Universities and trade schools keep asking us for a machine on which they can teach and research concrete printing, and what's on the market is sized for building sites. I'd like you to design one: a six-axis robot arm of the 16 kg class that runs along a 4 m floor track and lays mortar through a nozzle. We expect to sell about 40 a year. Try to keep the build cost under 45,000 euros, without the mortar pump and the control cabinet. We buy those, and they stand beside the machine.

It must carry 16 kg at a standard tool face, ISO 9409-1-50-7-M6, because labs will swap our nozzle for their own tools. It needs at least 1.8 m of travel along the track at 0.4 m/s, and the wrist has to get 1.4 m out from the arm's turning axis with the mortar hose on. The arm has to work all round, so half a turn each way. Each bead should land within a millimetre of the one below. The pump's hose is 38 mm inside and 48 mm outside, carries up to 10 bar, and mustn't drag through fresh work.

The rooms are ordinary labs with wet mortar, dust and a hose-down at night. Supply is 380 V three-phase, 14 kW for everything including the pump. Keep the strip of floor that the track stands on under 0.85 m wide and the whole machine under 1.2 t. Nothing should weigh more than 300 kg in one lift, since most labs have only a workshop hoist. They may drill the floor, and they'll put a fence round it. Some of them will want to lengthen the track later.

## Design

**What the arm has to hold up**

The worst standing load is the arm stretched out level with 16 kg on the flange. I take 680 mm from shoulder to elbow, 670 to the wrist and 158 to the flange. With estimated masses of 28 kg for the upper arm, 45 kg for the forearm and its motors, and 13 kg for the wrist, the shoulder (A2) sees 9.81 × (28 × 0.34 + 45 × 0.68 + 13 × 1.3 + 16 × 1.51) = 800 N m. Masts and hose add less than 100. A 3.9 kW servo gives 11.7 N m, times 121 is 1,416 before losses. I rate the joint at 1,200, and the reducer is good for 1,225. So no balancer is needed.

The elbow (A3) needs about 9.81 × (13 × 0.62 + 16 × 0.83) = 210 N m and has 500. The turning axis (A1) stands upright, so weight puts no torque on it. Its 800 N m accelerates the stretched arm, about 150 kg m², at 5 rad/s². A1 and A2 share one size of cycloidal reducer and A3 has a smaller one. They come sealed and greased, and their own main bearings carry the next link, so I design no large bearings.

**Where the wrist motors go**

Three motors of 4.2 kg at the wrist would be simple to connect, but they would hang 1.35 m from the shoulder: 12.6 × 9.81 × 1.35 = 167 N m. Behind the elbow they cost about 50, and they balance the forearm. I put them there and pay with three concentric shafts: a 30 mm tube for A4, a 20 mm tube for A5 and a 10 mm shaft for A6. Two belts drive the tubes and the middle motor drives the inner shaft directly.

Strain wave reducers end each train. A 16 kg load at the flange puts 16 × 9.81 × 0.158 = 25 N m on A5, which is rated at 52, and A4 at 63. A6 has 21 N m, so with that axis level the load's centre may lie 134 mm off it and no more. Turning A4 or A5 also moves the later axes slightly, which the controller has to correct.

**A bed that a workshop hoist can lift**

A welded 4 m bed is one heavy lift and needs a long mill. A steel trough damped with concrete is worse: 4.0 × 0.4 × 0.2 m of filling weighs 770 kg and leaves 430 for everything else. I choose four equal grey-iron castings, 1 m long, estimated at 130 to 150 kg each. That makes 160 castings a year from one pattern, which serves the cost aim. Dowels line up the ends and bolted side plates tie them. Rail screws stand at 80 mm, which doesn't divide into 1,000, so I tap every section at 40 and it fits anywhere in the row. The open end has the same dowel holes and threads, ready for a fifth section.

The feet reach 371 mm each side of the middle. Standing loose, everything below the shoulder resists at most about 1,050 × 9.81 × 0.272 = 2,800 N m about the foot studs, and A2 can peak at 3,000. It must be anchored, so the feet have slots for floor anchors.

**Moving the carriage**

A 32 mm ball screw with a 32 mm lead, 2.1 m between bearings, runs safely to about 960 rpm, or 510 mm/s. With another metre of track it is 3.1 m long and safe only to about 440 rpm, or 235 mm/s. That is too slow, and the whole screw would have to be replaced. A module 4 rack keeps its speed and is lengthened by adding pieces. A 2 kW servo with a 15:1 gearbox and a 48 mm radius pinion gives about 1,850 N, and 500 mm/s takes only 1,490 rpm. The gearbox stands on a slotted plate. A jack screw pushes it in until the tightest place on the track has 0.1 mm of backlash, and takes up wear later. The carriage runs on two size 30 profile rails with four long, end-sealed blocks. One rail lies against a milled shoulder and the other is set to it.

**Stopping an axis that turns more than once round**

A1 turns ±185°, which is 370° in all. A fixed stop can't allow that, because it would be hit before a full turn. A steel dog under the column therefore throws a pivoted rocker from one polyurethane buffer to the other, which gives stops at ±187°. The stretched arm at full speed brings 550 J. Over 25 mm of buffer that is 22 kN on average, and I estimate a peak of 50 kN, still to be tested. A2 and A3 have ordinary buffers. A full-speed crash spends A2's, and they are then renewed.

**Hose and cables**

The reducers have no way through for a 48 mm hose, and a hose on the floor drags through the print. I hang it from two masts, one on the column and one on the forearm, clamped so that it can't slide and chafe. The price is movement: with the hose on, A2 keeps to −105° to 35°, A3 to 20° to 154°, A4 to ±45° and A6 to ±120°. For work above 1.1 m the forearm clamp must be set 200 mm further back on the hose.

Cables reach the carriage through a drag chain, whose lower run lies inside the bed. Fourteen leads then pass A1 in a 42.5 mm sleeve that rolls in a 147 mm bend round the base's waist, so nothing twists at the axis. From the column, those for the elbow and wrist run on in a conduit through the hollow upper arm.

**Materials and processes at 40 a year**

Base, column, upper arm and forearm are sand-cast in A356. Milling the upper arm from solid would start with a block of 914 × 256 × 97 mm, 61 kg, most of it chips. Casting costs draft and 3 mm of stock on the machined faces. Aluminium sets a limit at the bolted joints. Each shoulder screw clamps with about 27 kN on a hardened washer, or 125 MPa under it. On bare faces, with friction of 0.15, twelve of them at 61 mm radius would hold 12 × 27 × 0.061 × 0.15 = 2.96 kN m. A2's peak is 3.0, so that leaves no margin, and if the joint slips the arm can sag. A diamond-coated friction shim, 0.2 mm thick, therefore lies between hub and reducer. With friction of only 0.3 the joint holds 12 × 27 × 0.061 × 0.3 = 5.9 kN m. The faces must be clean and dry, and a slip test has to show that figure.

The pedestal is welded, stress-relieved and then faced at both ends. Plates are laser-cut, round wrist parts turned, and masts sawn from standard extrusion. Belt cover, pinion guard, harness tray and hose guides are printed in nylon, because 40 sets don't pay for moulds.

**Putting it together**

Sections are doweled and bolted on their feet. Rails, racks, blocks and carriage follow, the pinion already in its guard, with the mesh set before the pedestal goes on. Chain, base and column, shoulder and upper arm come next, the arm with the friction shim laid in its hub. The wrist's neck and shafts are built on the bench from the bevels outward and go into the forearm. Hand, wrist motors and elbow reducer follow, and the whole is bolted to the upper arm. Masts, nozzle and hose come last. Gauge pins in reamed holes zero each arm axis. The drum covers come off with the arm in place, so the harness can be reached.

**Check against the brief**

- 16 kg: the drives hold it standing still with its centre at the flange, up to 134 mm off the A6 axis. Loads further off that axis must be lighter, and those further out from the flange need lower acceleration. Beyond 310 mm from A5's axis, which is 152 mm straight out from the flange, they must be lighter too. There 16 kg and the hand, estimated at 4 kg and 80 mm out, take all of A5's 52 N m: 9.81 × (16 × 0.31 + 4 × 0.08). The tilting moments on the reducers' bearings are still to be checked with their makers.
- Tool face: met, seven M6 and a 6 mm dowel hole on a 50 mm circle, 31.5 mm pilot.
- Travel and speed: met, 2,000 mm between buffers and 500 mm/s.
- Reach: met, 1,584 mm with the hose on (A3 at 20°, nozzle turned sideways).
- Half a turn each way: met by the arm alone, ±185°. With the hose on it isn't shown. At −180° the hose goes about 300° round the drum and rises 1.5 m, which takes √((5.2 × 0.25)² + 1.5²) = 2.0 m of its 2.08 m before any bend. Its length and path must be worked out anew. How the hose winds there is to be tested.
- One millimetre: to be tested. First the play and bending from track to nozzle have to be added up at full reach.
- Hose, 38/48 mm at 10 bar: fits, and the couplings are rated at 16 bar. Clearance over fresh work is to be tested.
- Floor strip: met, 742 mm over the feet. The connector box overhangs it higher up.
- Mass: about 1,150 kg by estimate against 1,200, to be weighed. The bed's share must be calculated from the model before its pattern is made.
- 300 kg lifts: arm about 235 kg by estimate, to be weighed.
- 380 V, 14 kW: to be tested. The motors' ratings add up to 12.5 kW, but they don't all peak together. All at their ratings together would leave at most 1.5 kW for pump and cabinet, so the pump's rating and the drives' highest joint draw must be summed before a pump is chosen.
- Lengthening: the bed is ready. It needs more rail and rack, and a longer chain and cables.
- Wet and dust: to be tested. Blocks, wrist and sockets are sealed and the bed drains. The rails are still bare bearing steel, which rusts when hosed, so they must be ordered with a protective coating. With 380 V supply and a hose-down every night the motors must be at least IP65, so they are ordered in that class, shaft seals and plugs included. The rack lies open, so it needs cleaning and the fence. Whoever cleans it stands inside that fence and could reach the pinion's nip, so a nylon cup under the carriage plate encloses the pinion. It ends 1 mm from the rack's teeth and 3 mm over its top, and leaves 6 mm to the ledge below. Its floor lies 4 mm under the head of the pinion's end screw, which turns with it.
- Cost: not costed, so the 45,000 euros stay open until makers' prices are in. One bed pattern, bought reducers, standard profiles and printed covers serve it.

The base's thick flange is the casting most likely to shrink inside. I'll have the first ones cut open there.

design.py (build123d, millimetres) builds the pieces and their assembly, and ends with product, the parts list, where each made piece names the folder of its shop programs. Its other words: bodies: what moves as one, the first standing still; joins: how the copies of a body hold; joints: a tree, each at 0 in the pose drawn; stops: copies that meet at the end of a range; loops: pins that close a linkage; couples: gears, screws, belts and cables; followers: pushed along until they touch; cables: drawn only; order: each copy with the way it comes from, and how far; show: about six seconds of the product at work; pushed: stays until it is moved on; yearly: how many are made in a year; spec: the ratings, loads, sizes and flows of such a product; drives: what moves each axis; tools: tool points with their payload; tolerances: datums, sizes and fits that matter, by piece. Part 1 of 6:

FILE: design.py
"""Concrete printer: a six-axis arm of the 16 kg class on a 4 m floor track."""
import functools
import math
from bisect import bisect
from collections import defaultdict, namedtuple
from itertools import accumulate

from build123d import *


# ---------------------------------------------------------------- axes and pose
CARRIAGE_X, BASE_Z, STROKE = 2095, 630, 1000
SHOULDER_OUT, SHOULDER_UP, UPPER_L, FORE_L, FORE_DROP, HAND_L = 260, 675, 680, 670, 35, 158
POSE = {"A1": 14, "A2": 9, "A3": 72, "A4": 0, "A5": 9, "A6": 45}
# The arm's own ranges; buffered stops stand about 2 degrees beyond both ends of A1, A2 and A3.
LIMITS = {"A1": (-185, 185), "A2": (-155, 35), "A3": (-130, 154), "A4": (-350, 350), "A5": (-130, 130), "A6": (-350, 350)}
# With masts and hose fitted the controller works within these: A2 and A3 stay clear of the masts, and A4 and A6 don't wind the hose round the forearm.
# It also holds the hose's clamps within reach of one another: 1270 from mast to mast, and 1390 from the forearm's mast to the coupling.
PRINT_LIMITS = LIMITS | {"A2": (-105, 35), "A3": (20, 154), "A4": (-45, 45), "A6": (-120, 120)}
OVERRUN = 2

# ---------------------------------------------------------------- standards
PITCH = {3: 0.5, 4: 0.7, 5: 0.8, 6: 1, 8: 1.25, 10: 1.5, 12: 1.75, 16: 2, 20: 2.5}
CLEAR = {3: 3.4, 4: 4.5, 5: 5.5, 6: 6.6, 8: 9, 10: 11, 12: 13.5, 16: 17.5, 20: 22}
HEAD = {3: 5.5, 4: 7, 5: 8.5, 6: 10, 8: 13, 10: 16, 12: 18, 20: 30}  # ISO 4762
SOCKET = {3: 2.5, 4: 3, 5: 4, 6: 5, 8: 6, 10: 8, 12: 10, 20: 17}
SINK = {3: 6, 4: 8, 5: 10, 6: 11, 8: 15, 10: 18, 12: 20}
STOCK, DRAFT, LEAD_IN, PLAY, FLAT = 3, 1.5, 0.5, 0.04, 1  # machining stock, draft, chamfer, a pilot's play, depth of a shaft's flat
WIDE_PLAY, PRESS, SHAFT_PRESS, SLIDE = 0.04, 0.02, 0.01, 0.02  # play of a pilot over 100 across; interference of a bearing in its seat, and on a ground shaft; play of its other ring
Clip = namedtuple("Clip", "groove slot thick lug width hole gap")
BORE_CLIPS = {32: Clip(33.7, 1.3, 1.2, 5.4, 3.2, 2.5, 6.5), 42: Clip(44.5, 1.85, 1.75, 5.9, 4.1, 2.5, 9)}  # DIN 472
SHAFT_CLIPS = {10: Clip(9.6, 1.1, 1, 3.3, 1.8, 1.5, 2.4), 12: Clip(11.5, 1.1, 1, 3.3, 1.8, 1.7, 2.4), 20: Clip(19, 1.3, 1.2, 4, 2.6, 2, 3), 30: Clip(28.6, 1.6, 1.5, 5, 3.5, 2, 4)}  # DIN 471
ParallelKey = namedtuple("ParallelKey", "name width height length in_shaft in_hub")
KEYS = {10: ParallelKey("Key", 3, 3, 10, 1.8, 1.4), 20: ParallelKey("A5 key", 6, 4, 12, 2.5, 1.6), 30: ParallelKey("A4 key", 8, 5, 14, 2.5, 3.3)}  # DIN 6885 widths by shaft; the tubes take the low form, which leaves 1.5 of wall
KEY_PLAY, MOTOR_KEYWAY = 0.02, 2.3
O_CORD, O_GROOVE, O_RING_IN = 2, (1.55, 2.7), 6  # groove: depth and width, for 21% squeeze and 75% fill; how far a ring lies inside its pilot
SHIM_T, SHIMS = 0.5, {10: 16, 20: 28, 42: 52}  # DIN 988, bore and outside; the thickness is picked at assembly
DOWEL, CHEEK_DOWEL, GREASE_PLUG = (12, 24), (6, 16), (8, 1, 8)  # ISO 2338; DIN 906 M8 x 1
HUB_DOWEL, HUB_SHANK, HUB_LAND, HUB_NOSE = (8, 10), (6, 9), 1.6, (4, 15)  # diamond pin: diameter and length of head and shank, width of a land, length and angle of the nose
FRICTION_SHIM = (84, 158, 0.2)  # between A2's reducer and the upper arm: bore, outside, thickness
BUFFER_H, PEG_D, PEG_H, PEG_SEAT, STOP_LUG_W, STOP_LUG_Y = 12, 26, 20, 8, 24, -89
ZERO_PIN, WRIST_ZERO_PIN = 5, 3  # each axis is zeroed by gauge pins in two reamed holes, one in either link
LOCK_WASHER, THRUST_WASHER = (6.4, 11, 0.7), (10.2, 18, 2)  # bore, outside, thickness
WASHERS = {5: (5.3, 10, 1), 6: (6.4, 12, 1.6), 8: (8.4, 16, 1.6), 10: (10.5, 20, 2), 12: (13, 24, 2.5), 20: (21, 37, 3)}  # ISO 7089, 300 HV
GROMMET_WALL = 8
DOWEL_POSITION = 0.02  # zone of a wrist pilot and of the round dowels beside it
EDGE_BREAK = 0.3  # cut edges that a hand meets are broken by this much, on the mill, in the tumbler or, where neither reaches, by hand; they are drawn square

# ---------------------------------------------------------------- bed
SECTIONS, BED_L, BED_HALF_W, BED_TOP, BED_SOLE, BED_FLOOR, FLOOR_T = 4, 1000, 226, 315, 55, 188, 14
BED_WALL, END_FRAME, LEDGE_Y, RAIL_SEAT_Y, ARCH_HALF, ARCH_TOP = 14, 60, 158, 191, 183, 160  # wall and underside
BAYS = [(-440, -146), (-130, 130), (146, 440)]  # between the ribs
PAD_Y, PAD_L, BUTT_Y, BED_BLEND = 231, 128, 136, 25
BED_DOWELS = [(-211, 195), (211, 195)]  # in the butting ends
FOOT_X, FOOT_Y, FOOT_W, FOOT_OUT, FOOT_TOP, GUSSET_T = 295, 272, 166, 305, 82, 16
SPLICE_T, UPPER_SPLICE, LOWER_SPLICE, UPPER_SPLICE_Z, LOWER_SPLICE_Z = 15, (230, 106), (195, 100), 261, 127
UPPER_SPLICE_HOLES = [(x, z) for x in (-80, -25, 25, 80) for z in (-21, 21)]
LOWER_SPLICE_HOLES = [(x, z) for x in (-50, 50) for z in (-26, 26)]
RAIL_Y, RAIL_W, RAIL_H, RAIL_WAIST, RAIL_PITCH, RAIL_SINK = 208, 28, 26, 20.5, 80, 12  # profile rail, size 30
BLOCK_H, BLOCK_W, BLOCK_L, BLOCK_STEEL, BLOCK_HOLES, BLOCK_XS = 45, 60, 120, 93, (60, 40), (-362, 210)
MODULE, PINION_TEETH, RACK_TEETH, RACK_SIDE, RACK_Z, RACK_HOLE_Y, RACK_SINK, BACKLASH = 4, 24, 159, 40, 279, 179, 12, 0.2
RACK_Y = 157  # pitch line; the rack's back lies on a milled wall, 1 clear of the rail
STOP_X, STOP_Y, STOP_BLOCK, STOP_HOLES, BUFFER_Z = 415, -162, (60, 50, 110), (-12, 12), 272  # end stops inside the bed

# ---------------------------------------------------------------- carriage
PLATE_X0, PLATE_X1, PLATE_W, PLATE_T = -445, 305, 510, 20
PLATE_Z = BED_TOP + BLOCK_H
PLATE_TOP = PLATE_Z + PLATE_T
PEDESTAL_FOOT, PEDESTAL_TOP, PEDESTAL_CORNER, PEDESTAL_D, PEDESTAL_WALL, PEDESTAL_PCD, PEDESTAL_HOLE, RIB_T = 420, 560, 100, 299, 10, 370, 250, 15
PLATE_STOCK, BLOCK_SHOULDER, PEDESTAL_T, PLATE_WINDOW = 25, 3, 22, (-398, -345, -110, -78)
PEDESTAL_DOWELS, BASE_DOWEL_R = [(-170, -140), (170, 140)], 230
PEDESTAL_H = BASE_Z - PLATE_TOP - 2 * PEDESTAL_T
RIB_OUTLINE = [(0, 0), (55, 0), (55, 110), (92, PEDESTAL_H), (0, PEDESTAL_H)]
DRIVE_X, DRIVE_Y = -347, RACK_Y - MODULE * PINION_TEETH / 2
# The gearbox stands on a plate in slots. A jack screw moves it toward the rack, until the tightest place on the track has 0.1 of backlash
DRIVE_PLATE, DRIVE_SLIDE, DRIVE_BOLTS = (196, 130, 15), 2, [(x, y) for x in (-80, 80) for y in (-45, 45)]
JACK_BLOCK, JACK_Y, JACK_Z, JACK_L, JACK_BOLTS = (50, 20, 20), -79, 10, 35, [(-15, 0), (15, 0)]
# A cup under the carriage plate keeps fingers out of the pinion's nip: bore, outside, side and thickness of its flange, height, floor; its gaps to the rack's tips and top
PINION_GUARD, GUARD_GAPS, GUARD_BOLTS = (110, 120, 124, 12, 103, 6), (1, 3), [(x, y) for x in (-50, 50) for y in (-50, 50)]
GEARBOX_H, GEARBOX_SIDE, GEARBOX_PILOT, GEARBOX_PCD, GEARBOX_RATIO, PINION_BORE, PINION_KEY = 148, 130, 90, 152, 15, 32, 10
STRIKER_X, STRIKER, SWITCH_X, CARRIAGE_EARTH = -95, (50, 50, 110), -235, (-428, 228)
INLET_AT, INLET_STAND = (-254, 22), (86, 30, 50)
LINK_PITCH, LINK_H, LINK_W, LINK_CHEEK, LINK_PIN, LINKS = 80, 76, 150, 6, 22, 32
LINK_NOSE = 22  # the inner cheek's back stop, from its pin
CHAIN_R, CHAIN_X, CHAIN_Y, CHAIN_ANCHOR, CHAIN_BRACKET, CHAIN_FLOOR = 129.5, -573, -55, 1965, (150, 140, 70, 8), 8
CHAIN_Z = PLATE_TOP + CHAIN_BRACKET[2] + LINK_H / 2
CHAIN_HOLES = [(60, -45), (60, 45)]  # from the end pin
LANES = {"track power": (11, -31), "arm power": (20, -13), "data": (12, 5.5), "track resolver": (8, 18), "home": (5, 27), "earth": (5, 34.5)}  # each cable's diameter, and place across the chain
CABLE_CLAMP, CABLE_SQUEEZE = (20, 110, 29.5), 0.5
SOCKET_ANGLE, SOCKET_ANGLE_X, SOCKET_ANGLE_YS, BED_EARTH = (60, 80, 8), 24, (-80, 100), (80, 18)  # where the cabinet's leads plug in
SUPPLY_SOCKETS = {"track power": (-63, 45), "arm power": (-24, 45), "data": (16, 45), "track resolver": (48, 45), "home": (80, 45)}
SOCKET_STUB = 18

# ---------------------------------------------------------------- bought drives
Servo = namedtuple("Servo", "side length pilot pcd screw shaft shaft_l key slide", defaults=[0])
SERVO_130 = Servo(130, 195, 110, 145, 8, 22, 50, 6)
SERVO_130_LONG = SERVO_130._replace(length=260)
SERVO_110 = Servo(110, 200, 95, 130, 8, 19, 40, 6)
SERVO_86 = Servo(86, 195, 70, 90, 5, 14, 40, 5, 1.5)  # slots in the flange let it slide each way, to fit and tension its belt
SERVO_86_HOLLOW = SERVO_86._replace(shaft=18, shaft_l=8, key=0, slide=0)
SERVO_FLANGE, PLUG_L, PLUG_IN, PLUG_YS, MOTOR_O_RING = 10, 26, 28, (-14, 14), 116
TRACK_MOTOR_CAP = [(108, 5), (40, 22)]  # end cover and its boss: diameter, height
SERVOS = {"track": SERVO_130, "A1": SERVO_130, "A2": SERVO_130_LONG, "A3": SERVO_110, "A4": SERVO_86, "A5": SERVO_86, "A6": SERVO_86_HOLLOW}
Reducer = namedtuple("Reducer", "flange flange_t pcd count screw body seat length out out_pcd out_count out_screw")
CYCLO_125 = Reducer(221, 20, 204, 12, 10, 186, 42, 125, 160, 122, 12, 10)
CYCLO_60 = Reducer(183, 20, 168, 12, 8, 151, 42, 74, 125, 104, 12, 8)
WAVE_25 = Reducer(115, 9, 102, 8, 4, 90, 24, 39, 76, 62, 8, 5)
WAVE_20 = Reducer(95, 8, 84, 8, 4, 74, 24, 39, 62, 46, 8, 5)
WAVE_17 = Reducer(80, 7, 72, 8, 3, 60, 24, 39, 40, 22, 6, 4)
Bevel = namedtuple("Bevel", "module teeth face back hub bore")
BEVEL_SMALL, BEVEL_WHEEL, BEVEL_PINION = Bevel(1.25, 20, 6, 25, 20, 10), Bevel(1.5, 28, 8, 34, 22, 10), Bevel(1.5, 28, 8, 56, 32, 20)
Pulley = namedtuple("Pulley", "pitch teeth bore flanged", defaults=[True])
PULLEY_MOTOR, PULLEY_A4, PULLEY_A5, PULLEY_HAND = Pulley(5, 30, 14, False), Pulley(5, 30, 30), Pulley(5, 30, 20), Pulley(3, 30, 10)
BELT_W, PULLEY_WALL, PULLEY_HUB, PULLEY_SCREW = 9, 6, 17, 12  # hub's wall; its end and set screw, from the belt's middle

# ---------------------------------------------------------------- base
FLANGE_R, FLANGE_H, BASE_BOLT_R, BASE_BOLT_Z, WAIST_R, DECK_R, DECK_Z, DECK_T, PILOT_H = 250, 45, 254, 20, 128, 112, 333, 23, 5
DRUM_R, DRUM_T, DRUM_TOP, DRUM_WRAP, DRUM_SPIGOT, POST_TOP = 226.5, 1.5, 388, 214, 65, 322
DRUM_SCREWS = [(0, 135), (0, 305), (102, 55), (-102, 55)]  # angle, height
REAR_WRAP, REAR_MIDDLE, REAR_NOTCH = 71.5, 143.75, (44, 255)  # each half; notch for the box: angle, height
REAR_SCREWS = {side: [(side * angle, 55) for angle in (113, 150)] for side in (1, -1)}
FRONT_POST, BOX_POST, POST_W, RIB_TOP = [(200, 13), (217, 36), (233, 36)], 40, 26, 240  # half of the cover's post, whose sloped flanks let the harness by; the box's posts
# The harness rolls in a size 36 sleeve (bore 36.3), from a clamp on the drum's floor to one under the column's disc; its bend has a radius of 147
LOOP_D, LOOP_RS, LOOP_ANGLES, LOOP_RUNS, LOOP_H, LOOP_TOP = 42.5, (172, 196), (250, 258), 211, 31, 392  # LOOP_RUNS: degrees of both runs together; LOOP_H: a clamp's axis over its seat
LOOP_ZS = FLANGE_H + 1 + LOOP_D / 2, LOOP_TOP - LOOP_H
LOOP_CLAMP, STAR, PACKED = (51, -24, 16), (42, 14), 0.88  # clamp: outside, from, to; rubber star: outside, length; in the sleeve the leads close up to a bundle of 34
LEADS = {"power": (9, 6, 28, 0), "resolver": (6, 6, 14, 30), "column earth": (5, 1, 32, 90), "forearm earth": (5, 1, 0, 0)}  # diameter; count, circle and first angle in a star
TRAY_RS, TRAY_WRAP, TRAY_Z, TRAY_T, TRAY_BOLTS = (172, 224), 90, 321, 8, [(160, -129), (160, 129)]  # under the upper run, where the bend never comes
TRAY_SLEEVE, TRAY_HOLE, TRAY_FLOOR = 9, 9.5, 3  # steel sleeves take the screws' load off the plastic
# A1's trailing stop takes 550 J, the stretched arm with its load at full speed: 50 kN over 25 of a buffer's stroke, and 36 kN on the dog
ROCKER_ANGLE, ROCKER_R, ROCKER_Z, ROCKER_SWING, ROCKER_PLAY, ROCKER_BRACKET = 215, 128, 130, 14, 0.5, (138, 105, 48)  # bracket: half width, lower edge over the pivot, depth
ROCKER_W, ROCKER_TAIL, ROCKER_BUFFER, ROCKER_STEP, ROCKER_L, ROCKER_TIP = 40, 28, 163, 186, 243, 20
ROCKER_PIN, PIN_SEAT, PIN_HEAD, A1_BUFFER = 26, (24, 46), (36, 5), (50, 50, 10, 20)  # buffer: diameter, height, stud and its length
DOG_R, DOG_D, DOG_H, DOG_Z, DOG_SEAT, DOG_PRESS, DOG_BOSS = 146, 36, 36, 391, 55, 0.06, 60  # under the column, it throws the rocker
A1_ZERO_R = 213
BOX_X, BOX_Z, BOX_W, BOX_H, BOX_DEEP, BOX_WALL, LID_T = -232, 170, 290, 158, 252, 6, 4
BOX_WAY, BOX_WAY_D, BOX_EARTHS, TOP_SOCKET = (0, 30), 50.5, [(x, 0) for x in (120, 100, 80)], (-70, 60)
GLAND, GLAND_NUT, BOX_DRAIN = (50, 55, 15, 35), (60, 6), (0, 225)  # gland: thread, flats, length of thread and of body
GLAND_BORE, GLAND_GRIP = 37.5, 40.8  # its passage, and what the cap nut closes to round the star
BOX_BOLTS = [(y, z) for y in (-60, 60) for z in (-45, 45)]
LID_BOLTS = [(y, z) for y in (-135, 135) for z in (-69, 69)]
PLUG_Z, PLUG_BOLTS, DATA_SOCKETS = 68, [(u, v) for u in (-51.5, 51.5) for v in (-16, 16)], [(47, 215), (-15, 165)]
BOARD, BOARD_POST, BOARD_ROW = (200, 120, 1.6), 10, 52  # resolver board
BOARD_BOLTS = [(x, s * y) for s in (-1, 1) for x, y in ((-94, 25), (-61, BOARD_ROW), (-9, BOARD_ROW), (43, BOARD_ROW), (94, BOARD_ROW))]
RESOLVER_PLUGS, DATA_PLUGS = [(x, s * BOARD_ROW) for s in (1, -1) for x in (-35, 17, 69)], [(-92, 0), (-82, 5), (-92, 42)]

# ---------------------------------------------------------------- column; rows: height, back, front, near side, far side, fullness
COLUMN_SEAT, DISC_R, DISC_Z, DISC_T, HEAD_R, HEAD_FAR, COLUMN_WALL, WELL = DECK_Z + CYCLO_125.seat, 275, 396, 12, 135, 45, 11, 146
JOINT_Y, HOUSING_Y, HUB_Y = -95, -87, -90  # at A2 and A3: reducer's output, housing's rim, upper arm's hub
COWL = [(402, -205, 190, -138, 138, 2.6), (450, -190, 172, -124, 124, 3), (500, -135, 155, -114, 114, 3.5), (560, -62, 140, -102, 102, 4), (610, 5, 138, -88, 88, 4),
        (665, 58, 160, -76, 62, 4), (730, 108, 190, -62, 36, 4), (775, 155, 215, -45, 22, 3)]
NECK = [(404, 30, 256, -100, 70, 3), (432, 30, 254, -88, 52, 3.5), (465, 30, 274, -82, 42, 4), (520, 30, 322, -80, 40, 4), (580, 34, 362, -78, 38, 4), (660, 80, 380, -74, 34, 4)]
LIFTING_LUG = [(158, 740), (158, 802), (205, 808), (216, 850), (272, 850), (286, 790)]
COLUMN_HOLDER, HOLDER_TURN, CONDUIT_BEND, ELBOW_REACH, HARNESS_D = (-72, -170, 414), -20, 34, 82, 46
A2_BUFFER_R, A2_BUFFER_Y, FRONT_LUG = 148, -79.5, (34, 11)  # lug: thickness at root and tip
BLOCK_BUFFER, BLOCK_BUFFER_Y, BLOCK_BUFFER_SCREW = (45, 40, 30), -68, (0, 10)  # A2's lower stop; its screw lies beside the strip that is struck
COWL_FLOOR, COWL_DRAIN, DISC_CLIP = DISC_Z + 30, 16, 200  # DISC_CLIP: angle of the clip that carries the leads of A1 and A2
DISC_PAD, LUG_RECESS = (85, 135, -205, -165), (228, 262, 824, 840)
COLUMN_EARTH = (-180, 0, 397)  # under the disc
LEAD_HOLE, LEAD_HOLE_D, LEAD_HOLE_Z = (-150, 137), 30, 403  # for the leads of A1 and A2
DISC_EAR, NECK_PAD = (212, 244, 272, 24), [(150, 486), (173, 469), (223, 530), (200, 550)]  # ear: angle, from, to, height
MAST_1_AT, MAST_1_Y, MAST_1_LEAN, MAST_1_BOLTS = (-62, 445), 135, 5.7, 65

# ---------------------------------------------------------------- upper arm; rows: along, half height
BEAM = [(0, 94), (60, 90), (150, 85), (340, 80), (500, 76), (580, 80), (640, 94), (UPPER_L, 99)]
BEAM_BACK, BEAM_MID, BEAM_FACE, BEAM_WALL, BEAM_FULL = 92, 102, 187, 8, 5
SHOULDER_FLANGE_R, ELBOW_FLANGE_R, POCKET_R, POCKET_END_R, POCKET_L, POCKET_Y, ARM_HOLDER = 128, 106, 73, 43, 68, -118, 84
NAME_PAD, A2_ZERO_R, A3_ZERO_R, ELBOW_FLUTES = (150, 500, -48, 48), 117, 107, (-30, 0, 30, 60)
A3_PEG = (543, -14)
A2_BLOCK, A2_BLOCK_X, A2_BLOCK_Y, A2_BLOCK_FOOT, NOSE_ZS = (45, 90, 35), 160, -91, 14, (6, 26)  # A2's stop block is let into the arm's back; 38 kN bear on its pocket with 60 MPa
A2_BLOCK_BOLTS = [(x, z) for x in (-12, 12) for z in (-33, 33)]

# ---------------------------------------------------------------- forearm; rows: along, underside, top, half width, fullness
FORE = [(-164, -172, 104, 53, 7), (-100, -170, 104, 53, 7), (-40, -150, 103, 53, 6), (20, -118, 92, 55, 5), (80, -99, 62, 58, 3.5), (140, -96, 38, 61, 2.5), (210, -95, 29, 61, 2),
        (310, -91, 21, 56, 2), (340, -93, 23, 58, 2), (362, -104, 34, 69, 2), (384, -113, 43, 78, 2), (406, -113, 43, 78, 2)]
FORE_END, FORE_WALL, ELBOW_R, ELBOW_MOTOR_Y, MOTOR_PITCH, MOTOR_FACE, MOTOR_STEP = 400, 9, 110, 80, 90, -158, 24
BULKHEAD, A4_BEARING, WINDOW, WINDOW_AT, WINDOW_Y = (-84, -68), -80, (34, 200), (-104, -FORE_DROP), 55  # belt window on the far side
WINDOW_BOLTS = [(x, z) for x in (-24, 24) for z in (90, -40)] + [(0, -107)]
FORE_EARTH = (180, 62, -33)  # on the far side
A5_BELT, A4_BELT = -126, -104
MAST_2_XS, MAST_2_Z, FORE_LUG, FORE_HOLDER = (-125, 20), 120, (131, -76, -18), (114, 30, 48)
FORE_PAD = (196, 266, 16, 38)

# ---------------------------------------------------------------- wrist, from its centre
WRIST_D, WRIST_PCD, WRIST_PILOT, HOUSING_L, RING_L, SEAL = 156, 142, 110, 55, 27, (100, 120, 8)
NECK_X, NECK_R, NECK_PCD, NECK_PILOT, NECK_SCREW_X, KNUCKLE_R, KNUCKLE_Y = -176, 66, 121, 80, -116, 50, 50
NECK_CURVE = [(-122, NECK_R), (-112, 61), (-103, 52), (-92, 44), (-70, 36), (-45, 31), (-20, 30)]
NECK_SCALLOP = (30, 44, 50)  # length, width, and the floor from the axis
NOSE_X, NOSE_R, CROSS_X, NOSE_CURVE = 120, 43, 75, [(55, 10), (61, 20), (75, 29), (95, 39), (112, 43)]
CHEEK_Y, CHEEK_T, CHEEK_OUTLINE, CHEEK_BOLTS, CHEEK_PILOT, DRIVE_PILOT = 39, 10, [(0, 0, 56), (96, 0, 41)], [(100, -18), (100, 18)], 38, (84, 20)
COVER_RISE = [(0, 0), (16, 0.5), (28, 5), (35, 13), (39, 26)]  # height, inset
COVER_SCREWS = [(x, s * z) for x, z in ((38, 42), (70, 37)) for s in (-1, 1)]
DRIVE_CHEEK = [(-51, 72, 80, 7), (-46, 68, 85, 23), (-35, 67, 88, 38), (-18, 66, 89, 48), (0, 66, 89, 51), (20, 65, 88, 48), (40, 58, 85, 36), (64, 37, 77, 33),
               (100, 36, 58, 31), (111, 36, 52, 27), (117, 37, 47, 18), (120, 39, 44, 6)]  # along, inner, outer, half height
JOURNAL, HAND_BELT, IDLER_D, IDLER_ARM = 56, 64, 19, 14
BELT_CHEEK_DOWELS, DRIVE_CHEEK_DOWELS = [(100, 0)], [(70, -14), (70, 14)]  # they clock the cheeks on their pilots; A5's peak torque puts 56 MPa on the pair's holes
SHAFTS = {"A4": (30, 22, -115, 467), "A5": (20, 12, -143, FORE_L - BEVEL_SMALL.back - THRUST_WASHER[2]), "A6": (10, 0, -175, FORE_L - 9), "cross": (10, 0, 9, HAND_BELT + PULLEY_HUB)}  # outside, bore, from, to
BEARINGS = {"6201": (12, 32, 10), "6304": (20, 52, 15), "61806": (30, 42, 7), "61808": (40, 52, 7)}
BEVEL_WAY, PINION_WAY = 27.5, 45  # they pass the gears, and are within the abutments of the 6201 (27.8) and the 6304 (45)
CROSS_SEAL, A5_SEAL, SEAL_PRESS = (12, 32, 7), (20, 42, 7), 0.3  # DIN 3760: bore, outside, width; oversize of the rubber case
A4_TUBE_D, INPUT_COLLAR, INPUT_KEY = 32, 14, 7
STEADY, STEADY_GROOVE = (8.8, 11.8, 9.5), 9.7  # slit guide ring: bore, outside, length; width of its groove
SLEEVE_BORE, SLEEVE_D, SLEEVE_HEAD, SLEEVE_SEAT, SLEEVE_RING = 38, 46, 24, 11, 17  # from the bearing: the ends of the head and of the seal's seat, and the O-ring
NEEDLES = {"HK1012": (10, 14, 12), "HK2010": (20, 26, 10)}
TOOL_D, TOOL_PCD, TOOL_PILOT, TOOL_T = 63, 50, 31.5, 14  # ISO 9409-1-50-7-M6

# ---------------------------------------------------------------- print head and hose
BRACKET_X0, BRACKET_X1, BRACKET_W, BRACKET_THIN, BRACKET_H, BRACKET_GRIP, BRACKET_HOLE = -60, 100, 80, 16, 78, 14, (68, -14)
STEM_Z, STEM_SIDE, STEM_DISC, STEM_PCD, STEM_BOLTS, NOZZLE_X = -42, 32, (70, 12), 54, [(u, v) for u in (-9, 9) for v in (-9, 9)], 240
CLAMP_W, CLAMP_H, CLAMP_BACK, CAP_T, CAP_H, CLAMP_BOLT_Y, CLAMP_GAP = 96, 42, 45, 32, 20, 37, 1
NOZZLE_D, NOZZLE_BORE, NOZZLE_TOP, NOZZLE_L, NOZZLE_THREAD, TIP_L, TIP_BORE, COUPLING_L = 48, 38, 45, 350, 16, 55, 20, 175
GASKET, GASKET_SET = (38, 46, 2), 1.6  # bore, outside, thickness; as squeezed
MAST_SIDE, MAST_VOID, MAST_1_L, MAST_2_L, MAST_FOOT, PLUG_SIDE, INSERT_L = 45, 36.4, 945, 595, 20, 36, 185
COLUMN_CAP, FOREARM_CAP, HANGER_H, HANGER_T, HANGER_OUT = (60, 50), (45, 45), 42, 10, 76
HOSE_D, HOSE_CLAMP, HOSE_CLAMP_GAP, HOSE_BOLTS, CONDUIT_D, HOLDER_H = 48, (86, 30, 66), 0.8, [(-33, 0), (33, 0)], 50, 32
GUIDE_W, GUIDE_THROAT, GUIDE_MOUTH, GUIDE_LIP = 44, 46.5, 49.5, 2  # the throat squeezes the hose by 1.5
HOLDER_FLOOR, HOLDER_BOLTS = 6, [(0, -8), (0, 8)]


# ================================================================ sketching and lofting
def circle_of(count, pcd, start=0):
    return [polar(pcd / 2, start + 360 * k / count) for k in range(count)]


def polar(radius, angle):
    return radius * math.cos(math.radians(angle)), radius * math.sin(math.radians(angle))


def shifted(spots, u, v):
    return [(a + u, b + v) for a, b in spots]


def tangents(circles):
    """Start, middle and end of the arc that a band makes on each circle (x, y, r), counter-clockwise."""
    normals = [math.degrees(math.atan2(b[1] - a[1], b[0] - a[0]) - math.acos((a[2] - b[2]) / math.dist(a[:2], b[:2]))) for a, b in zip(circles, circles[1:] + circles[:1])]
    return [shifted([polar(r, normals[k - 1] + (normals[k] - normals[k - 1]) % 360 * f) for f in (0, 0.5, 1)], x, y) for k, (x, y, r) in enumerate(circles)]


def hull(circles, inset=0):
    arcs = tangents([(x, y, r - inset) for x, y, r in circles])
    return Face(Wire([e for k, arc in enumerate(arcs) for e in (Edge.make_line(arcs[k - 1][2], arc[0]), Edge.make_three_point_arc(*arc))]))


def outline(corners, radius=0):
    """A polygon, with its corners rounded."""
    area = sum(a[0] * b[1] - b[0] * a[1] for a, b in zip(corners, corners[1:] + corners[:1]))
    face = Face(Wire.make_polygon(corners if area > 0 else corners[::-1]))
    return face.fillet_2d(radius, face.vertices()) if radius else face


def span(u0, u1, v0, v1, radius=0):
    return outline([(u0, v0), (u1, v0), (u1, v1), (u0, v1)], radius)


def panel(width, height, radius=0):
    return span(-width / 2, width / 2, -height / 2, height / 2, radius)


def disc(d, u=0, v=0):
    return Pos(u, v) * Face(Wire.make_circle(d / 2))


def oblong(width, length):
    """Round-ended, along y."""
    return hull([(0, s * (length - width) / 2, width / 2) for s in (-1, 1)])


def hexagon(flats):
    return outline(circle_of(6, flats / math.cos(math.pi / 6)))


def prism(face, z0, z1, plane=Plane.XY, mode=Mode.ADD, taper=0):
    """Extrudes a sketch from z0 to z1 along the plane's normal."""
    return extrude(plane.offset(z0) * face, amount=abs(z1 - z0), dir=plane.z_dir * math.copysign(1, z1 - z0), taper=taper, mode=mode)


def turn(profile, place=Location(), mode=Mode.ADD):
    """Revolves (radius, z) corners about the z axis of place."""
    return add(place * Solid.revolve(Plane.XZ * outline(profile), 360, Axis.Z), mode=mode)


def tube(bore, d, z0, z1):
    return [(bore / 2, z0), (d / 2, z0), (d / 2, z1), (bore / 2, z1)]


def broken(profile, size=LEAD_IN):
    """A counter-clockwise turned profile with its square outside corners chamfered."""
    out = []
    for a, b, c in zip(profile[-1:] + profile[:-1], profile, profile[1:] + profile[:1]):
        u, v = (Vector(b) - Vector(a)).normalized(), (Vector(c) - Vector(b)).normalized()
        out += [(b[0] - u.X * size, b[1] - u.Y * size), (b[0] + v.X * size, b[1] + v.Y * size)] if b[0] and u.cross(v).Z > 0.999 else [b]
    return out


def slab(x0, x1, y0, y1, z0, z1):
    return prism(span(x0, x1, y0, y1), z0, z1)


def across(x=0, z=0):
    """The place of a joint axis that runs along +y."""
    return Pos(x, 0, z) * Rot(-90, 0, 0)


def section(x, y0, y1, z0, z1, n, mid):
    """The outline across X: y0 to y1 wide at the parting mid, z0 to z1 high, with draft. n: 2 an ellipse, 6 nearly square."""
    y, half, edges = (y0 + y1) / 2, (y1 - y0) / 2, []
    for high in (z1 - mid, z0 - mid):
        lean = min(math.tan(math.radians(DRAFT)) * abs(high), 0.6 * half)
        turns = [k * math.pi / 200 for k in range(201)]
        rise = [abs(math.sin(t)) ** (2 / n) if 0 < k < 200 else 0 for k, t in enumerate(turns)]
        fine = [(x, y + (half - lean * r) * math.copysign(abs(math.cos(t)) ** (2 / n), math.cos(t)), mid + high * r) for t, r in zip(turns, rise)]
        run = [0, *accumulate(math.dist(a, b) for a, b in zip(fine, fine[1:]))]
        spots = [(bisect(run, s := run[-1] * k / 16) - 1, s) for k in range(1, 16)]
        points = [Vector(fine[0]), *(Vector(fine[i]) + (Vector(fine[i + 1]) - Vector(fine[i])) * ((s - run[i]) / (run[i + 1] - run[i])) for i, s in spots), Vector(fine[-1])]
        ways = [Vector(0, -lean, way * high).normalized() * (run[-1] / 16) for way in (1, -1)]
        edges.append(Edge.make_spline(points, ways, parameters=list(range(17)), scale=False))
    return Wire(edges)


def even(rows):
    """Rows at even steps, on curves that pass through the given ones and never overshoot them."""
    steps = [math.hypot(b[0] - a[0], max(abs(v - u) for u, v in zip(a[1:5], b[1:5]))) for a, b in zip(rows, rows[1:])]
    rates = [[(v - u) / h for u, v in zip(a, b)] for a, b, h in zip(rows, rows[1:], steps)]
    slopes = [rates[0], *([2 * p * q / (p + q) if p * q > 0 else 0 for p, q in zip(a, b)] for a, b in zip(rates, rates[1:])), rates[-1]]
    out, count = [], min(max(round(sum(steps) / 18), 24), 44)
    for i in range(count):
        s, k = i * sum(steps) / (count - 1), 0
        while k < len(steps) - 1 and s > steps[k]:
            s, k = s - steps[k], k + 1
        t, h = s / steps[k], steps[k]
        out.append([(1 + 2 * t) * (1 - t) ** 2 * a + t * (1 - t) ** 2 * h * p + t * t * (3 - 2 * t) * b + t * t * (t - 1) * h * q for a, b, p, q in zip(rows[k], rows[k + 1], slopes[k], slopes[k + 1])])
    return out


def sculpt(rows, plane=Plane.XY, mid=0):
    """A smooth solid along the plane's X through rows (x, y0, y1, z0, z1, n)."""
    return Solid.make_loft([plane * section(*row, mid) for row in even(rows)])


def inside(rows, wall):
    """The rows of the room behind a wall."""
    near = [(rows[max(k - 1, 0)], rows[min(k + 1, len(rows) - 1)]) for k in range(len(rows))]
    return [(r[0], *(r[i] + wall * math.hypot(1, (b[i] - a[i]) / (b[0] - a[0])) * (1 if i % 2 else -1) for i in range(1, 5)), r[5]) for r, (a, b) in zip(rows, near)]


# ================================================================ machined features; each place lies on the finished face, z outward
Cut = namedtuple("Cut", "name kind places d depth over pitch", defaults=[0])


def at(side, level, spots=((0, 0),)):
    """Places on the face that looks toward side ("+Z", "-Y", ...); a spot gives the other two coordinates, in order."""
    k = "XYZ".index(side[1])
    normal = [int(side[0] + "1") * (i == k) for i in range(3)]
    return [Plane((*spot[:k], level, *spot[k:]), x_dir=(0, 1, 0) if k == 0 else (1, 0, 0), z_dir=normal).location for spot in spots]


def on(frame, side, level, spots=((0, 0),)):
    return [frame * place for place in at(side, level, spots)]


def radial(angle, z, radius):
    return Rot(0, 0, angle) * at("+X", radius, [(0, z)])[0]


def faced(name, places, size, over=STOCK + 1):
    """Clears a circle or a (width, height) rectangle down to the face."""
    return Cut(name, "face", places, size, 0, over)


def spigot(name, places, d, clear_d, height):
    return Cut(name, "spigot", places, (d, clear_d), 0, height)


def seat(name, places, d, depth):
    """An H7 bore with a lead-in."""
    return Cut(name, "seat", places, d, depth, 0)


def bearing_seat(size, places, depth=None, fit=-PRESS):
    return seat(f"seat of bearing {size}", places, BEARINGS[size][1] + fit, depth or BEARINGS[size][2])


def grooved(name, places, d, width):
    return Cut(name, "groove", places, d, width, 0)


def reamed(name, places, d, depth):
    return Cut(name, "ream", places, d, depth, 0)


def keyseat(d, zs):
    """On the -x side of a shaft along z."""
    k = KEYS[d]
    return Cut("keyseats", "keyseat", at("-X", -d / 2, [(0, z) for z in zs]), (k.width + KEY_PLAY, k.length + 0.2), k.in_shaft, 1)


def sunk(name, places, d, depth, over=0):
    return Cut(name, "sink", places, d, depth, over)


def drilled(name, places, d, depth, over=0):
    return Cut(name, "drill", places, d, depth, over)


def tapped(name, places, m, depth, through=False, over=0, pitch=None):
    return Cut(name, "tap through" if through else "tap", places, m, depth, over, pitch or PITCH[m])


def cutter(cut):
    """What one feature takes away."""
    if cut.kind == "face" and isinstance(cut.d, tuple):
        return Solid.extrude(panel(*cut.d, 10), (0, 0, cut.over))
    if cut.kind == "keyseat":
        return Solid.extrude(Pos(0, 0, -cut.depth) * oblong(*cut.d), (0, 0, cut.depth + cut.over))
    if cut.kind == "spigot":
        r, far, h = cut.d[0] / 2, cut.d[1] / 2, cut.over
        profile = [(r, 0), (far, 0), (far, h), (r - LEAD_IN, h), (r, h - LEAD_IN)]
    elif cut.kind == "seat":
        profile = [(0, -cut.depth), (cut.d / 2, -cut.depth), (cut.d / 2, -LEAD_IN), (cut.d / 2 + LEAD_IN, 0), (0, 0)]
    elif cut.kind in ("tap", "ream"):
        core, full, deep = (cut.d - cut.pitch) / 2, *((cut.depth, cut.depth + 2 * cut.pitch) if cut.pitch else [cut.depth + 1] * 2)
        profile = list(dict.fromkeys([(0, -deep - core * math.tan(math.radians(20))), (core, -deep), (core, -full), (cut.d / 2, -full), (cut.d / 2, cut.over), (0, cut.over)]))
    else:
        profile = tube(0, cut.d, -cut.depth, cut.over)
    return Solid.revolve(Plane.XZ * outline(profile), 360, Axis.Z)


def machine(cuts):
    for cut in cuts:
        tool = cutter(cut)
        add([place * tool for place in cut.places], mode=Mode.SUBTRACT, clean=False)


def counterbored(name, places, m, thickness, deep=None):
    return [sunk(name + " heads", places, SINK[m], deep or m + 1), drilled(name, places, CLEAR[m], thickness)]


def grease_ports(places, depth):
    """Spot-faced and tapped for a plug, and drilled on into the room behind."""
    m, pitch, length = GREASE_PLUG
    return [cut for p in places for cut in (sunk("plug seat", [p], m + 3, 0, 6), drilled("plug hole", [p], m - pitch, depth), tapped("plug", [p], m, length + 2, pitch=pitch))]


def threads_of(cuts):
    return [{"male": False, "d": c.d, "pitch": c.pitch, "from": list(p.position), "to": list((p * Pos(0, 0, -c.depth)).position)} for c in cuts if "tap" in c.kind for p in c.places]


def machined_casting(shell, cores, cuts):
    # Ribs and bosses meet their walls without the pattern's fillets
    with BuildPart() as casting:
        add(shell)
        for core in cores:
            add(core, mode=Mode.SUBTRACT)
        machine(cuts)
    return casting.part


def machined_plate(face, z0, z1, cuts=()):
    with BuildPart() as plate:
        prism(face, z0, z1)
        machine(cuts)
    return plate.part


def turned_piece(profile, cuts=()):
    with BuildPart() as piece:
        turn(profile)
        machine(cuts)
    return piece.part


# ================================================================ bed
def near_ends(holes, z):
    return [(x - math.copysign(BED_L / 2, x), z + dz) for x, dz in holes]


BED_HOLE_XS = [RAIL_PITCH / 2 * k - BED_L / 2 for k in range(1, 25)]  # at half pitch, so that a section fits anywhere in the row
FEET = [(s * FOOT_X, t * FOOT_Y) for s in (-1, 1) for t in (-1, 1)]
SPLICE_TAPS = near_ends(UPPER_SPLICE_HOLES, UPPER_SPLICE_Z) + near_ends(LOWER_SPLICE_HOLES, LOWER_SPLICE_Z)
BED_MID = (BED_TOP + BED_SOLE) / 2
BED_CUTS = [
    faced("rail seats", at("+Z", BED_TOP, [(0, -RAIL_Y - 4), (0, RAIL_Y + RAIL_W / 2 - 28)]), (BED_L + 30, 56)),  # a shoulder stays behind the far rail, and the near rail is set to that one
    faced("rack seat", at("+Z", RACK_Z, [(0, RACK_Y + RACK_SIDE - MODULE - 22)]), (BED_L + 30, 44), BED_TOP - RACK_Z),
    tapped("rail screws", at("+Z", BED_TOP, [(x, y) for y in (-RAIL_Y, RAIL_Y) for x in BED_HOLE_XS]), 8, 18),
    tapped("rack screws", at("+Z", RACK_Z, [(x, RACK_HOLE_Y) for x in BED_HOLE_XS]), 8, 15),
    drilled("feet", at("-Z", BED_SOLE, FEET), CLEAR[16], FOOT_TOP - BED_SOLE),
    reamed("dowels", at("-X", -BED_L / 2, BED_DOWELS) + at("+X", BED_L / 2, BED_DOWELS), DOWEL[0], DOWEL[1] / 2 + 1),
    tapped("end stops", at("-Z", BED_FLOOR - 24, [(s * STOP_X, STOP_Y + y) for s in (-1, 1) for y in STOP_HOLES]), 10, 24, through=True),
    tapped("chain anchor", at("-Z", BED_FLOOR - 24, shifted(CHAIN_HOLES, CHAIN_ANCHOR - 2.5 * BED_L, CHAIN_Y)), 8, 24, through=True),
    *[cut for side, y in (("-Y", -PAD_Y), ("+Y", PAD_Y)) for cut in (
        faced("splice pads", at(side, y, [(s * (BED_L / 2 - 40), BED_MID) for s in (-1, 1)]), (162, 290), 7),
        faced("ends of the walls", at(side, math.copysign(BUTT_Y, y), [(s * (BED_L / 2 + 11), BED_MID) for s in (-1, 1)]), (22, 290), PAD_Y - BUTT_Y),
        tapped("splice screws", at(side, y, SPLICE_TAPS), 10, 19))]]


@functools.cache
def bed_shell():
    top = BED_TOP + STOCK
    lean = (top - BED_SOLE) * math.tan(math.radians(1))
    end = BED_L / 2 + STOCK + 1 + lean
    with BuildPart() as shell:
        with BuildSketch(Plane.XY.offset(BED_SOLE)):
            Rectangle(2 * end, 2 * (BED_HALF_W + lean))
            with GridLocations(2 * end - PAD_L, 1, 2, 1):
                Rectangle(PAD_L, 2 * (PAD_Y + 2 + lean))
        extrude(amount=top - BED_SOLE, taper=1)
        for x in (-FOOT_X, FOOT_X):
            prism(Pos(x, 0) * panel(FOOT_W, 2 * FOOT_OUT, 5), BED_SOLE, FOOT_TOP, taper=2)
            for side in (-1, 1):  # gussets
                middle = x + side * (FOOT_W - GUSSET_T - 4) / 2
                loft([Pos(middle, 0, FOOT_TOP - 2) * panel(GUSSET_T, 2 * FOOT_OUT - 4, 4), Pos(middle, 0, ARCH_TOP + 4) * panel(GUSSET_T - 4, 2 * BED_HALF_W - 4, 4)])
    return shell.part


@functools.cache
def bed_cores():
    wall, far, under = BED_HALF_W + 1 - BED_WALL, BED_L / 2 + 60, BED_FLOOR - FLOOR_T
    with BuildPart() as core:
        trough = [(-RAIL_SEAT_Y, BED_TOP + 30), (-RAIL_SEAT_Y, BED_FLOOR), (LEDGE_Y - 14, BED_FLOOR), (LEDGE_Y, BED_FLOOR + 14), (LEDGE_Y, RACK_Z + STOCK), (RAIL_SEAT_Y, RACK_Z + STOCK), (RAIL_SEAT_Y, BED_TOP + 30)]
        prism(outline(trough, 3), -far, far, Plane.YZ)
        for x0, x1 in BAYS:
            prism(span(LEDGE_Y - 20, wall - 8 * (x0 + x1 != 0), BED_FLOOR, RACK_Z - 22, 8), x0, x1, Plane.YZ)  # under the rack's ledge
            prism(span(max(x0, -385) + 15, min(x1, 385) - 15, 30, 140, 15), under - 5, BED_FLOOR + 5)  # drain windows
        for s in (-1, 1):  # only the walls butt
            prism(span(-BUTT_Y - 2, BUTT_Y + 2, 0, BED_TOP + 30), s * (BED_L / 2 - 1.5), s * far, Plane.YZ)
            prism(span(-PAD_Y - 20, PAD_Y + 20, 0, BED_TOP + 30), s * (BED_L / 2 + STOCK), s * far, Plane.YZ)
            blend = Pos(-RAIL_SEAT_Y, BED_FLOOR) * (span(-1, BED_BLEND, -1, BED_BLEND) - disc(2 * BED_BLEND, BED_BLEND, BED_BLEND))
            prism(blend, s * (STOP_X + STOP_BLOCK[0] / 2 + 5), s * (BED_L / 2 + STOCK), Plane.YZ, Mode.SUBTRACT)
        inner = BED_L / 2 - END_FRAME - 45
        prism(span(-wall, -LEDGE_Y, BED_FLOOR, BED_TOP - 28, 8), -inner, inner, Plane.YZ)
        prism(span(-RAIL_SEAT_Y - 6, RAIL_SEAT_Y + 6, 0, BED_FLOOR - 24, 12), -far, far, Plane.YZ)  # underside
        prism(span(-wall - 2, wall + 2, 0, under, 8), -inner, inner, Plane.YZ)
        prism(outline([(-ARCH_HALF - 32, 0), (ARCH_HALF + 32, 0), (ARCH_HALF, ARCH_TOP), (-ARCH_HALF, ARCH_TOP)], 10), -FOOT_OUT, FOOT_OUT, Plane.XZ)
    return [core.part]


def make_bed_section():
    return machined_casting(bed_shell(), bed_cores(), BED_CUTS)


UPPER_SPLICE_CUTS = counterbored("splice screws", at("+Z", SPLICE_T, UPPER_SPLICE_HOLES), 10, SPLICE_T, 10)
LOWER_SPLICE_CUTS = counterbored("splice screws", at("+Z", SPLICE_T, LOWER_SPLICE_HOLES), 10, SPLICE_T, 10)


def make_upper_splice_plate():
    return machined_plate(panel(*UPPER_SPLICE, 3), 0, SPLICE_T, UPPER_SPLICE_CUTS)


def make_lower_splice_plate():
    return machined_plate(panel(*LOWER_SPLICE, 3), 0, SPLICE_T, LOWER_SPLICE_CUTS)


def make_levelling_foot():
    """M16 stud on a teardrop shoe with a slot for a floor anchor."""
    shoe = [(0, 0, 44), (72, 0, 27)]
    with BuildPart() as foot:
        loft([hull(shoe), Pos(0, 0, 7) * hull(shoe, 1), Pos(0, 0, 14) * hull(shoe, 8)], ruled=True)
        turn([(0, 10), (36, 10), (17, 28), (0, 28)])
        prism(hexagon(22), 28, 36)
        turn(broken(tube(0, 16, 34, 128), 1))
        prism(hull([(58, 0, 7), (74, 0, 7)]), 0, 15, mode=Mode.SUBTRACT)
    return foot.part


def rail_section(play=0):
    w, n, h = RAIL_W / 2 + play, RAIL_WAIST / 2 + play, RAIL_H
    side = [(w, -play), (w, h * 0.45), (n, h * 0.58), (n, h * 0.68), (w, h * 0.8), (w, h * 0.95 + play), (w - h * 0.05, h + play)]
    return outline(side + [(-y, z) for y, z in side[::-1]])


RAIL_HOLE_XS = [RAIL_PITCH * (k + 0.5) for k in range(SECTIONS * BED_L // RAIL_PITCH)]
RAIL_SCREW_XS = [x for x in RAIL_HOLE_XS if x % BED_L]
BLOCK_SPOTS = [(s * BLOCK_HOLES[0] / 2, t * BLOCK_HOLES[1] / 2) for s in (-1, 1) for t in (-1, 1)]
BLOCK_CUTS = [tapped("carriage screws", at("+Z", BLOCK_H, BLOCK_SPOTS), 8, 10)]


def make_rail():
    places = at("+Z", RAIL_H, [(x, 0) for x in RAIL_HOLE_XS])
    with BuildPart() as rail:
        prism(rail_section(), 0, SECTIONS * BED_L, Plane.YZ)
        machine([sunk("heads", places, 14, RAIL_SINK), drilled("screws", places, 9, RAIL_H)])
    return rail.part


def make_guide_block():
    with BuildPart() as block:
        prism(panel(BLOCK_STEEL, BLOCK_W), 6, BLOCK_H)
        prism(panel(BLOCK_L - 8, BLOCK_W - 2), 6, BLOCK_H - 2)  # end caps
        prism(panel(BLOCK_L, BLOCK_W - 4, 1), 6, BLOCK_H - 3)  # end seals
        prism(rail_section(0.05), -BLOCK_L, BLOCK_L, Plane.YZ, Mode.SUBTRACT)
        machine(BLOCK_CUTS)
    return block.part

TOOTH_PITCH = math.pi * MODULE
RACK_L = RACK_TEETH * TOOTH_PITCH
RACK_HOLES = [(x - SECTIONS * BED_L / 2 + RACK_L / 2, RACK_HOLE_Y - RACK_Y) for x in RAIL_SCREW_XS if x < SECTIONS * BED_L / 2]  # measured from the end that butts
RACK_CUTS = [sunk("screw heads", at("+Z", RACK_SIDE, RACK_HOLES), 16, RACK_SINK), drilled("screws, with room to set the pitch at the joint", at("+Z", RACK_SIDE, RACK_HOLES), 10.2, RACK_SIDE - RACK_SINK),
             sunk("screw heads of the second rack, which is turned over", at("-Z", 0, RACK_HOLES), 16, RACK_SINK)]


def make_rack():
    """Pitch line on y = 0, teeth toward -y, half a gap at each end."""
    flank = math.tan(math.radians(20))
    gap = outline([(s * (TOOTH_PITCH / 4 - y * flank), y) for s, y in ((-1, -MODULE), (1, -MODULE), (1, 1.25 * MODULE), (-1, 1.25 * MODULE))])
    with BuildPart() as rack:
        with BuildSketch():
            add(span(-RACK_L / 2, RACK_L / 2, -MODULE, RACK_SIDE - MODULE))
            with GridLocations(TOOTH_PITCH, 1, RACK_TEETH + 1, 1):
                add(gap, mode=Mode.SUBTRACT)
        extrude(amount=RACK_SIDE)
        machine(RACK_CUTS)
    return rack.part


def half_tooth(module, teeth, radius, backlash):
    """Half the angle, in radians, that a 20 degree involute tooth spans at a radius."""
    pitch_r, alpha = module * teeth / 2, math.radians(20)
    here = math.acos(min(pitch_r * math.cos(alpha) / radius, 1))
    return (math.pi * module / 2 - backlash) / (2 * pitch_r) + math.tan(alpha) - alpha - math.tan(here) + here


PINION_R = MODULE * PINION_TEETH / 2
PINION_BLANK = broken(tube(PINION_BORE, 2 * (PINION_R + MODULE), 0, RACK_SIDE))
KEYWAY_TO = PINION_BORE / 2 + 3.3  # DIN 6885, key 10 x 8


def make_pinion():
    root, base = PINION_R - 1.25 * MODULE, PINION_R * math.cos(math.radians(20))
    radii = [base + (PINION_R + MODULE + 0.2 - base) * f for f in (0, 0.15, 0.4, 0.7, 1)]
    flanks = [[polar(r, s * (180 / PINION_TEETH - math.degrees(half_tooth(MODULE, PINION_TEETH, r, BACKLASH - 0.9 * (r == root))))) for r in [root] + radii] for s in (-1, 1)]
    with BuildSketch() as gap:
        with BuildLine():
            for flank in flanks:
                Line(flank[:2])
                Spline(flank[1:])
            ThreePointArc(flanks[0][0], (root, 0), flanks[1][0])
            Polyline(flanks[0][-1], (PINION_R + 2 * MODULE, 0), flanks[1][-1])
        make_face()
    with BuildPart() as pinion:
        turn(PINION_BLANK)
        with BuildSketch():
            with PolarLocations(0, PINION_TEETH, 180 / PINION_TEETH):
                add(gap.sketch)
            add(span(0, KEYWAY_TO, -PINION_KEY / 2, PINION_KEY / 2))
        extrude(amount=RACK_SIDE, mode=Mode.SUBTRACT)
    return pinion.part


PINION_WASHER = broken(tube(11, 48, 0, 6))


def make_pinion_washer():
    return turned_piece(PINION_WASHER)


STOP_CUTS = [*counterbored("bed screws", at("+Z", STOP_BLOCK[2], [(0, y) for y in STOP_HOLES]), 10, STOP_BLOCK[2], 50),
             tapped("buffer", at("+X", STOP_BLOCK[0] / 2, [(0, BUFFER_Z - BED_FLOOR)]), 8, 10)]
STRIKER_CUTS = [tapped("carriage screws", at("+Z", STRIKER[2], [(0, y) for y in STOP_HOLES]), 10, 24)]


def make_end_stop():
    return machined_plate(panel(*STOP_BLOCK[:2]), 0, STOP_BLOCK[2], STOP_CUTS)


def make_striker():
    return machined_plate(panel(*STRIKER[:2]), 0, STRIKER[2], STRIKER_CUTS)


def make_buffer(d, height, m, stud):
    with BuildPart() as buffer:
        turn([(0, -stud), (m / 2, -stud), (m / 2, 0), (d / 2, 0), (d / 2, height), (0, height)])
        fillet(buffer.edges().sort_by(Axis.Z)[-1], 3)
    return buffer.part


# ================================================================ carriage and pedestal
BLOCK_SCREWS = [spot for x in BLOCK_XS for y in (-RAIL_Y, RAIL_Y) for spot in shifted(BLOCK_SPOTS, x, y)]
PEDESTAL_BOLTS = circle_of(8, PEDESTAL_PCD, 22.5)
GEARBOX_BOLTS = circle_of(4, GEARBOX_PCD, 45)
BRACKET_X = CHAIN_X + 20 + CHAIN_BRACKET[0] / 2
BRACKET_BOLTS = [(55, -45), (55, 45)]
CARRIAGE_OUTLINE = (span(PLATE_X0, PLATE_X1, -PLATE_W / 2, PLATE_W / 2, 4) - span(*PLATE_WINDOW, 12)).face()
BLOCK_SEATS = [(RAIL_Y - BLOCK_W / 2, PLATE_W / 2 + 11), (-PLATE_W / 2 - 11, STOP_Y + STRIKER[1] / 2 + 3)]  # the far blocks lie against the shoulder of their seat
CARRIAGE_CUTS = [
    faced("top", at("+Z", PLATE_T, [((PLATE_X0 + PLATE_X1) / 2, 0)]), (PLATE_X1 - PLATE_X0 + 22, PLATE_W + 22), PLATE_STOCK - PLATE_T - BLOCK_SHOULDER),
    *[faced("block seats", at("-Z", 0, [((PLATE_X0 + PLATE_X1) / 2, (y0 + y1) / 2)]), (PLATE_X1 - PLATE_X0 + 22, y1 - y0), BLOCK_SHOULDER) for y0, y1 in BLOCK_SEATS],
    reamed("pedestal dowels", at("+Z", PLATE_T, PEDESTAL_DOWELS), DOWEL[0], DOWEL[1] / 2),
    sunk("gearbox way", at("+Z", PLATE_T, [(DRIVE_X, DRIVE_Y)]), GEARBOX_PILOT + 2 * DRIVE_SLIDE + 2, PLATE_T + BLOCK_SHOULDER),
    *counterbored("block screws", at("+Z", PLATE_T, BLOCK_SCREWS), 8, PLATE_T),
    *counterbored("striker screws", at("+Z", PLATE_T, [(STRIKER_X, STOP_Y + y) for y in STOP_HOLES]), 10, PLATE_T),
    tapped("pedestal", at("+Z", PLATE_T, PEDESTAL_BOLTS), 12, PLATE_T + BLOCK_SHOULDER, through=True),
    tapped("home switch", at("+Z", PLATE_T, [(SWITCH_X, STOP_Y)]), 12, PLATE_T, through=True, pitch=1),
    tapped("drive plate", at("+Z", PLATE_T, shifted(DRIVE_BOLTS, DRIVE_X, DRIVE_Y)), 12, PLATE_T + BLOCK_SHOULDER, through=True),
    tapped("pinion guard", at("+Z", PLATE_T, shifted(GUARD_BOLTS, DRIVE_X, DRIVE_Y)), 6, PLATE_T + BLOCK_SHOULDER, through=True),
    tapped("jack block", at("+Z", PLATE_T, shifted(JACK_BOLTS, DRIVE_X, DRIVE_Y + JACK_Y)), 8, PLATE_T + BLOCK_SHOULDER, through=True),
    tapped("chain bracket", at("+Z", PLATE_T, shifted(BRACKET_BOLTS, BRACKET_X, CHAIN_Y)), 8, PLATE_T + BLOCK_SHOULDER, through=True),
    tapped("earth screw", at("+Z", PLATE_T, [CARRIAGE_EARTH]), 6, PLATE_T + BLOCK_SHOULDER, through=True),
    tapped("inlet stand", at("+Z", PLATE_T, shifted(HOSE_BOLTS, *INLET_AT)), 6, PLATE_T + BLOCK_SHOULDER, through=True)]


def make_carriage_plate():
    return machined_plate(CARRIAGE_OUTLINE, -BLOCK_SHOULDER, PLATE_STOCK - BLOCK_SHOULDER, CARRIAGE_CUTS)


DRIVE_PLATE_CUTS = [seat("gearbox pilot", at("+Z", DRIVE_PLATE[2]), GEARBOX_PILOT, DRIVE_PLATE[2]), *counterbored("gearbox screws", at("-Z", 0, GEARBOX_BOLTS), 8, DRIVE_PLATE[2])]
JACK_CUTS = [drilled("carriage screws", at("+Z", JACK_BLOCK[2], JACK_BOLTS), CLEAR[8], JACK_BLOCK[2]), tapped("jack screw", at("-Y", -JACK_BLOCK[1] / 2, [(0, JACK_Z)]), 8, JACK_BLOCK[1], through=True)]


def drive_plate_blank():
    with BuildSketch() as blank:
        RectangleRounded(*DRIVE_PLATE[:2], 6)
        with Locations(DRIVE_BOLTS):
            SlotCenterToCenter(2 * DRIVE_SLIDE, CLEAR[12], rotation=90, mode=Mode.SUBTRACT)
        Circle(GEARBOX_PILOT / 2 - STOCK, mode=Mode.SUBTRACT)
    return blank.face()


def make_drive_plate():
    return machined_plate(drive_plate_blank(), 0, DRIVE_PLATE[2], DRIVE_PLATE_CUTS)


def make_jack_block():
    return machined_plate(panel(*JACK_BLOCK[:2]), 0, JACK_BLOCK[2], JACK_CUTS)


def make_pinion_guard():
    """A cup round the pinion, open only toward the rack; its flange's top lies on z = 0."""
    bore, d, side, flange, height, floor = PINION_GUARD
    rack_y, rack_z = RACK_Y - MODULE - GUARD_GAPS[0] - DRIVE_Y, RACK_Z + RACK_SIDE + GUARD_GAPS[1] - PLATE_Z + BLOCK_SHOULDER
    with BuildPart() as guard:
        prism(panel(side, side, 12), -flange, 0)
        turn(tube(0, d, -height, 0))
        turn(tube(0, bore, floor - height, 0), mode=Mode.SUBTRACT)
        prism(span(-d, d, rack_y, d), -height - 1, rack_z, mode=Mode.SUBTRACT)
        machine([drilled("carriage screws", at("-Z", -flange, GUARD_BOLTS), CLEAR[6], flange), drilled("drain", at("-Z", -height), 10, floor)])
    return guard.part


# Sole and top of the pedestal are faced, reamed and tapped after welding and stress relief.
PEDESTAL_FOOT_CUTS = [faced("sole", at("-Z", 0), (PEDESTAL_FOOT + 22, PEDESTAL_FOOT + 22), PLATE_STOCK - PEDESTAL_T), reamed("dowels", at("-Z", 0, PEDESTAL_DOWELS), DOWEL[0], DOWEL[1] / 2 + 1),
                      drilled("carriage screws", at("-Z", 0, PEDESTAL_BOLTS), CLEAR[12], PEDESTAL_T)]
PEDESTAL_TOP_CUTS = [faced("top", at("+Z", PEDESTAL_T), (PEDESTAL_TOP + 22, PEDESTAL_TOP + 22), PLATE_STOCK - PEDESTAL_T),
                     reamed("base dowels", at("+Z", PEDESTAL_T, circle_of(2, 2 * BASE_DOWEL_R)), DOWEL[0], DOWEL[1] / 2),
                     tapped("base bolts", at("+Z", PEDESTAL_T, circle_of(3, 2 * BASE_BOLT_R, -90)), 20, PEDESTAL_T, through=True),
                     drilled("ways for washer and driver", at("+Z", PEDESTAL_T, PEDESTAL_BOLTS), 25, PEDESTAL_T)]


def pedestal_foot_blank():
    with BuildSketch() as blank:
        RectangleRounded(PEDESTAL_FOOT, PEDESTAL_FOOT, 10)
        Circle(PEDESTAL_HOLE / 2, mode=Mode.SUBTRACT)
    return blank.face()


def make_pedestal_foot():
    return machined_plate(pedestal_foot_blank(), PEDESTAL_T - PLATE_STOCK, PEDESTAL_T, PEDESTAL_FOOT_CUTS)


def pedestal_top_blank():
    with BuildSketch() as blank:
        Rectangle(PEDESTAL_TOP, PEDESTAL_TOP)
        chamfer(blank.vertices(), PEDESTAL_CORNER)
        Circle(PEDESTAL_HOLE / 2, mode=Mode.SUBTRACT)
    return blank.face()
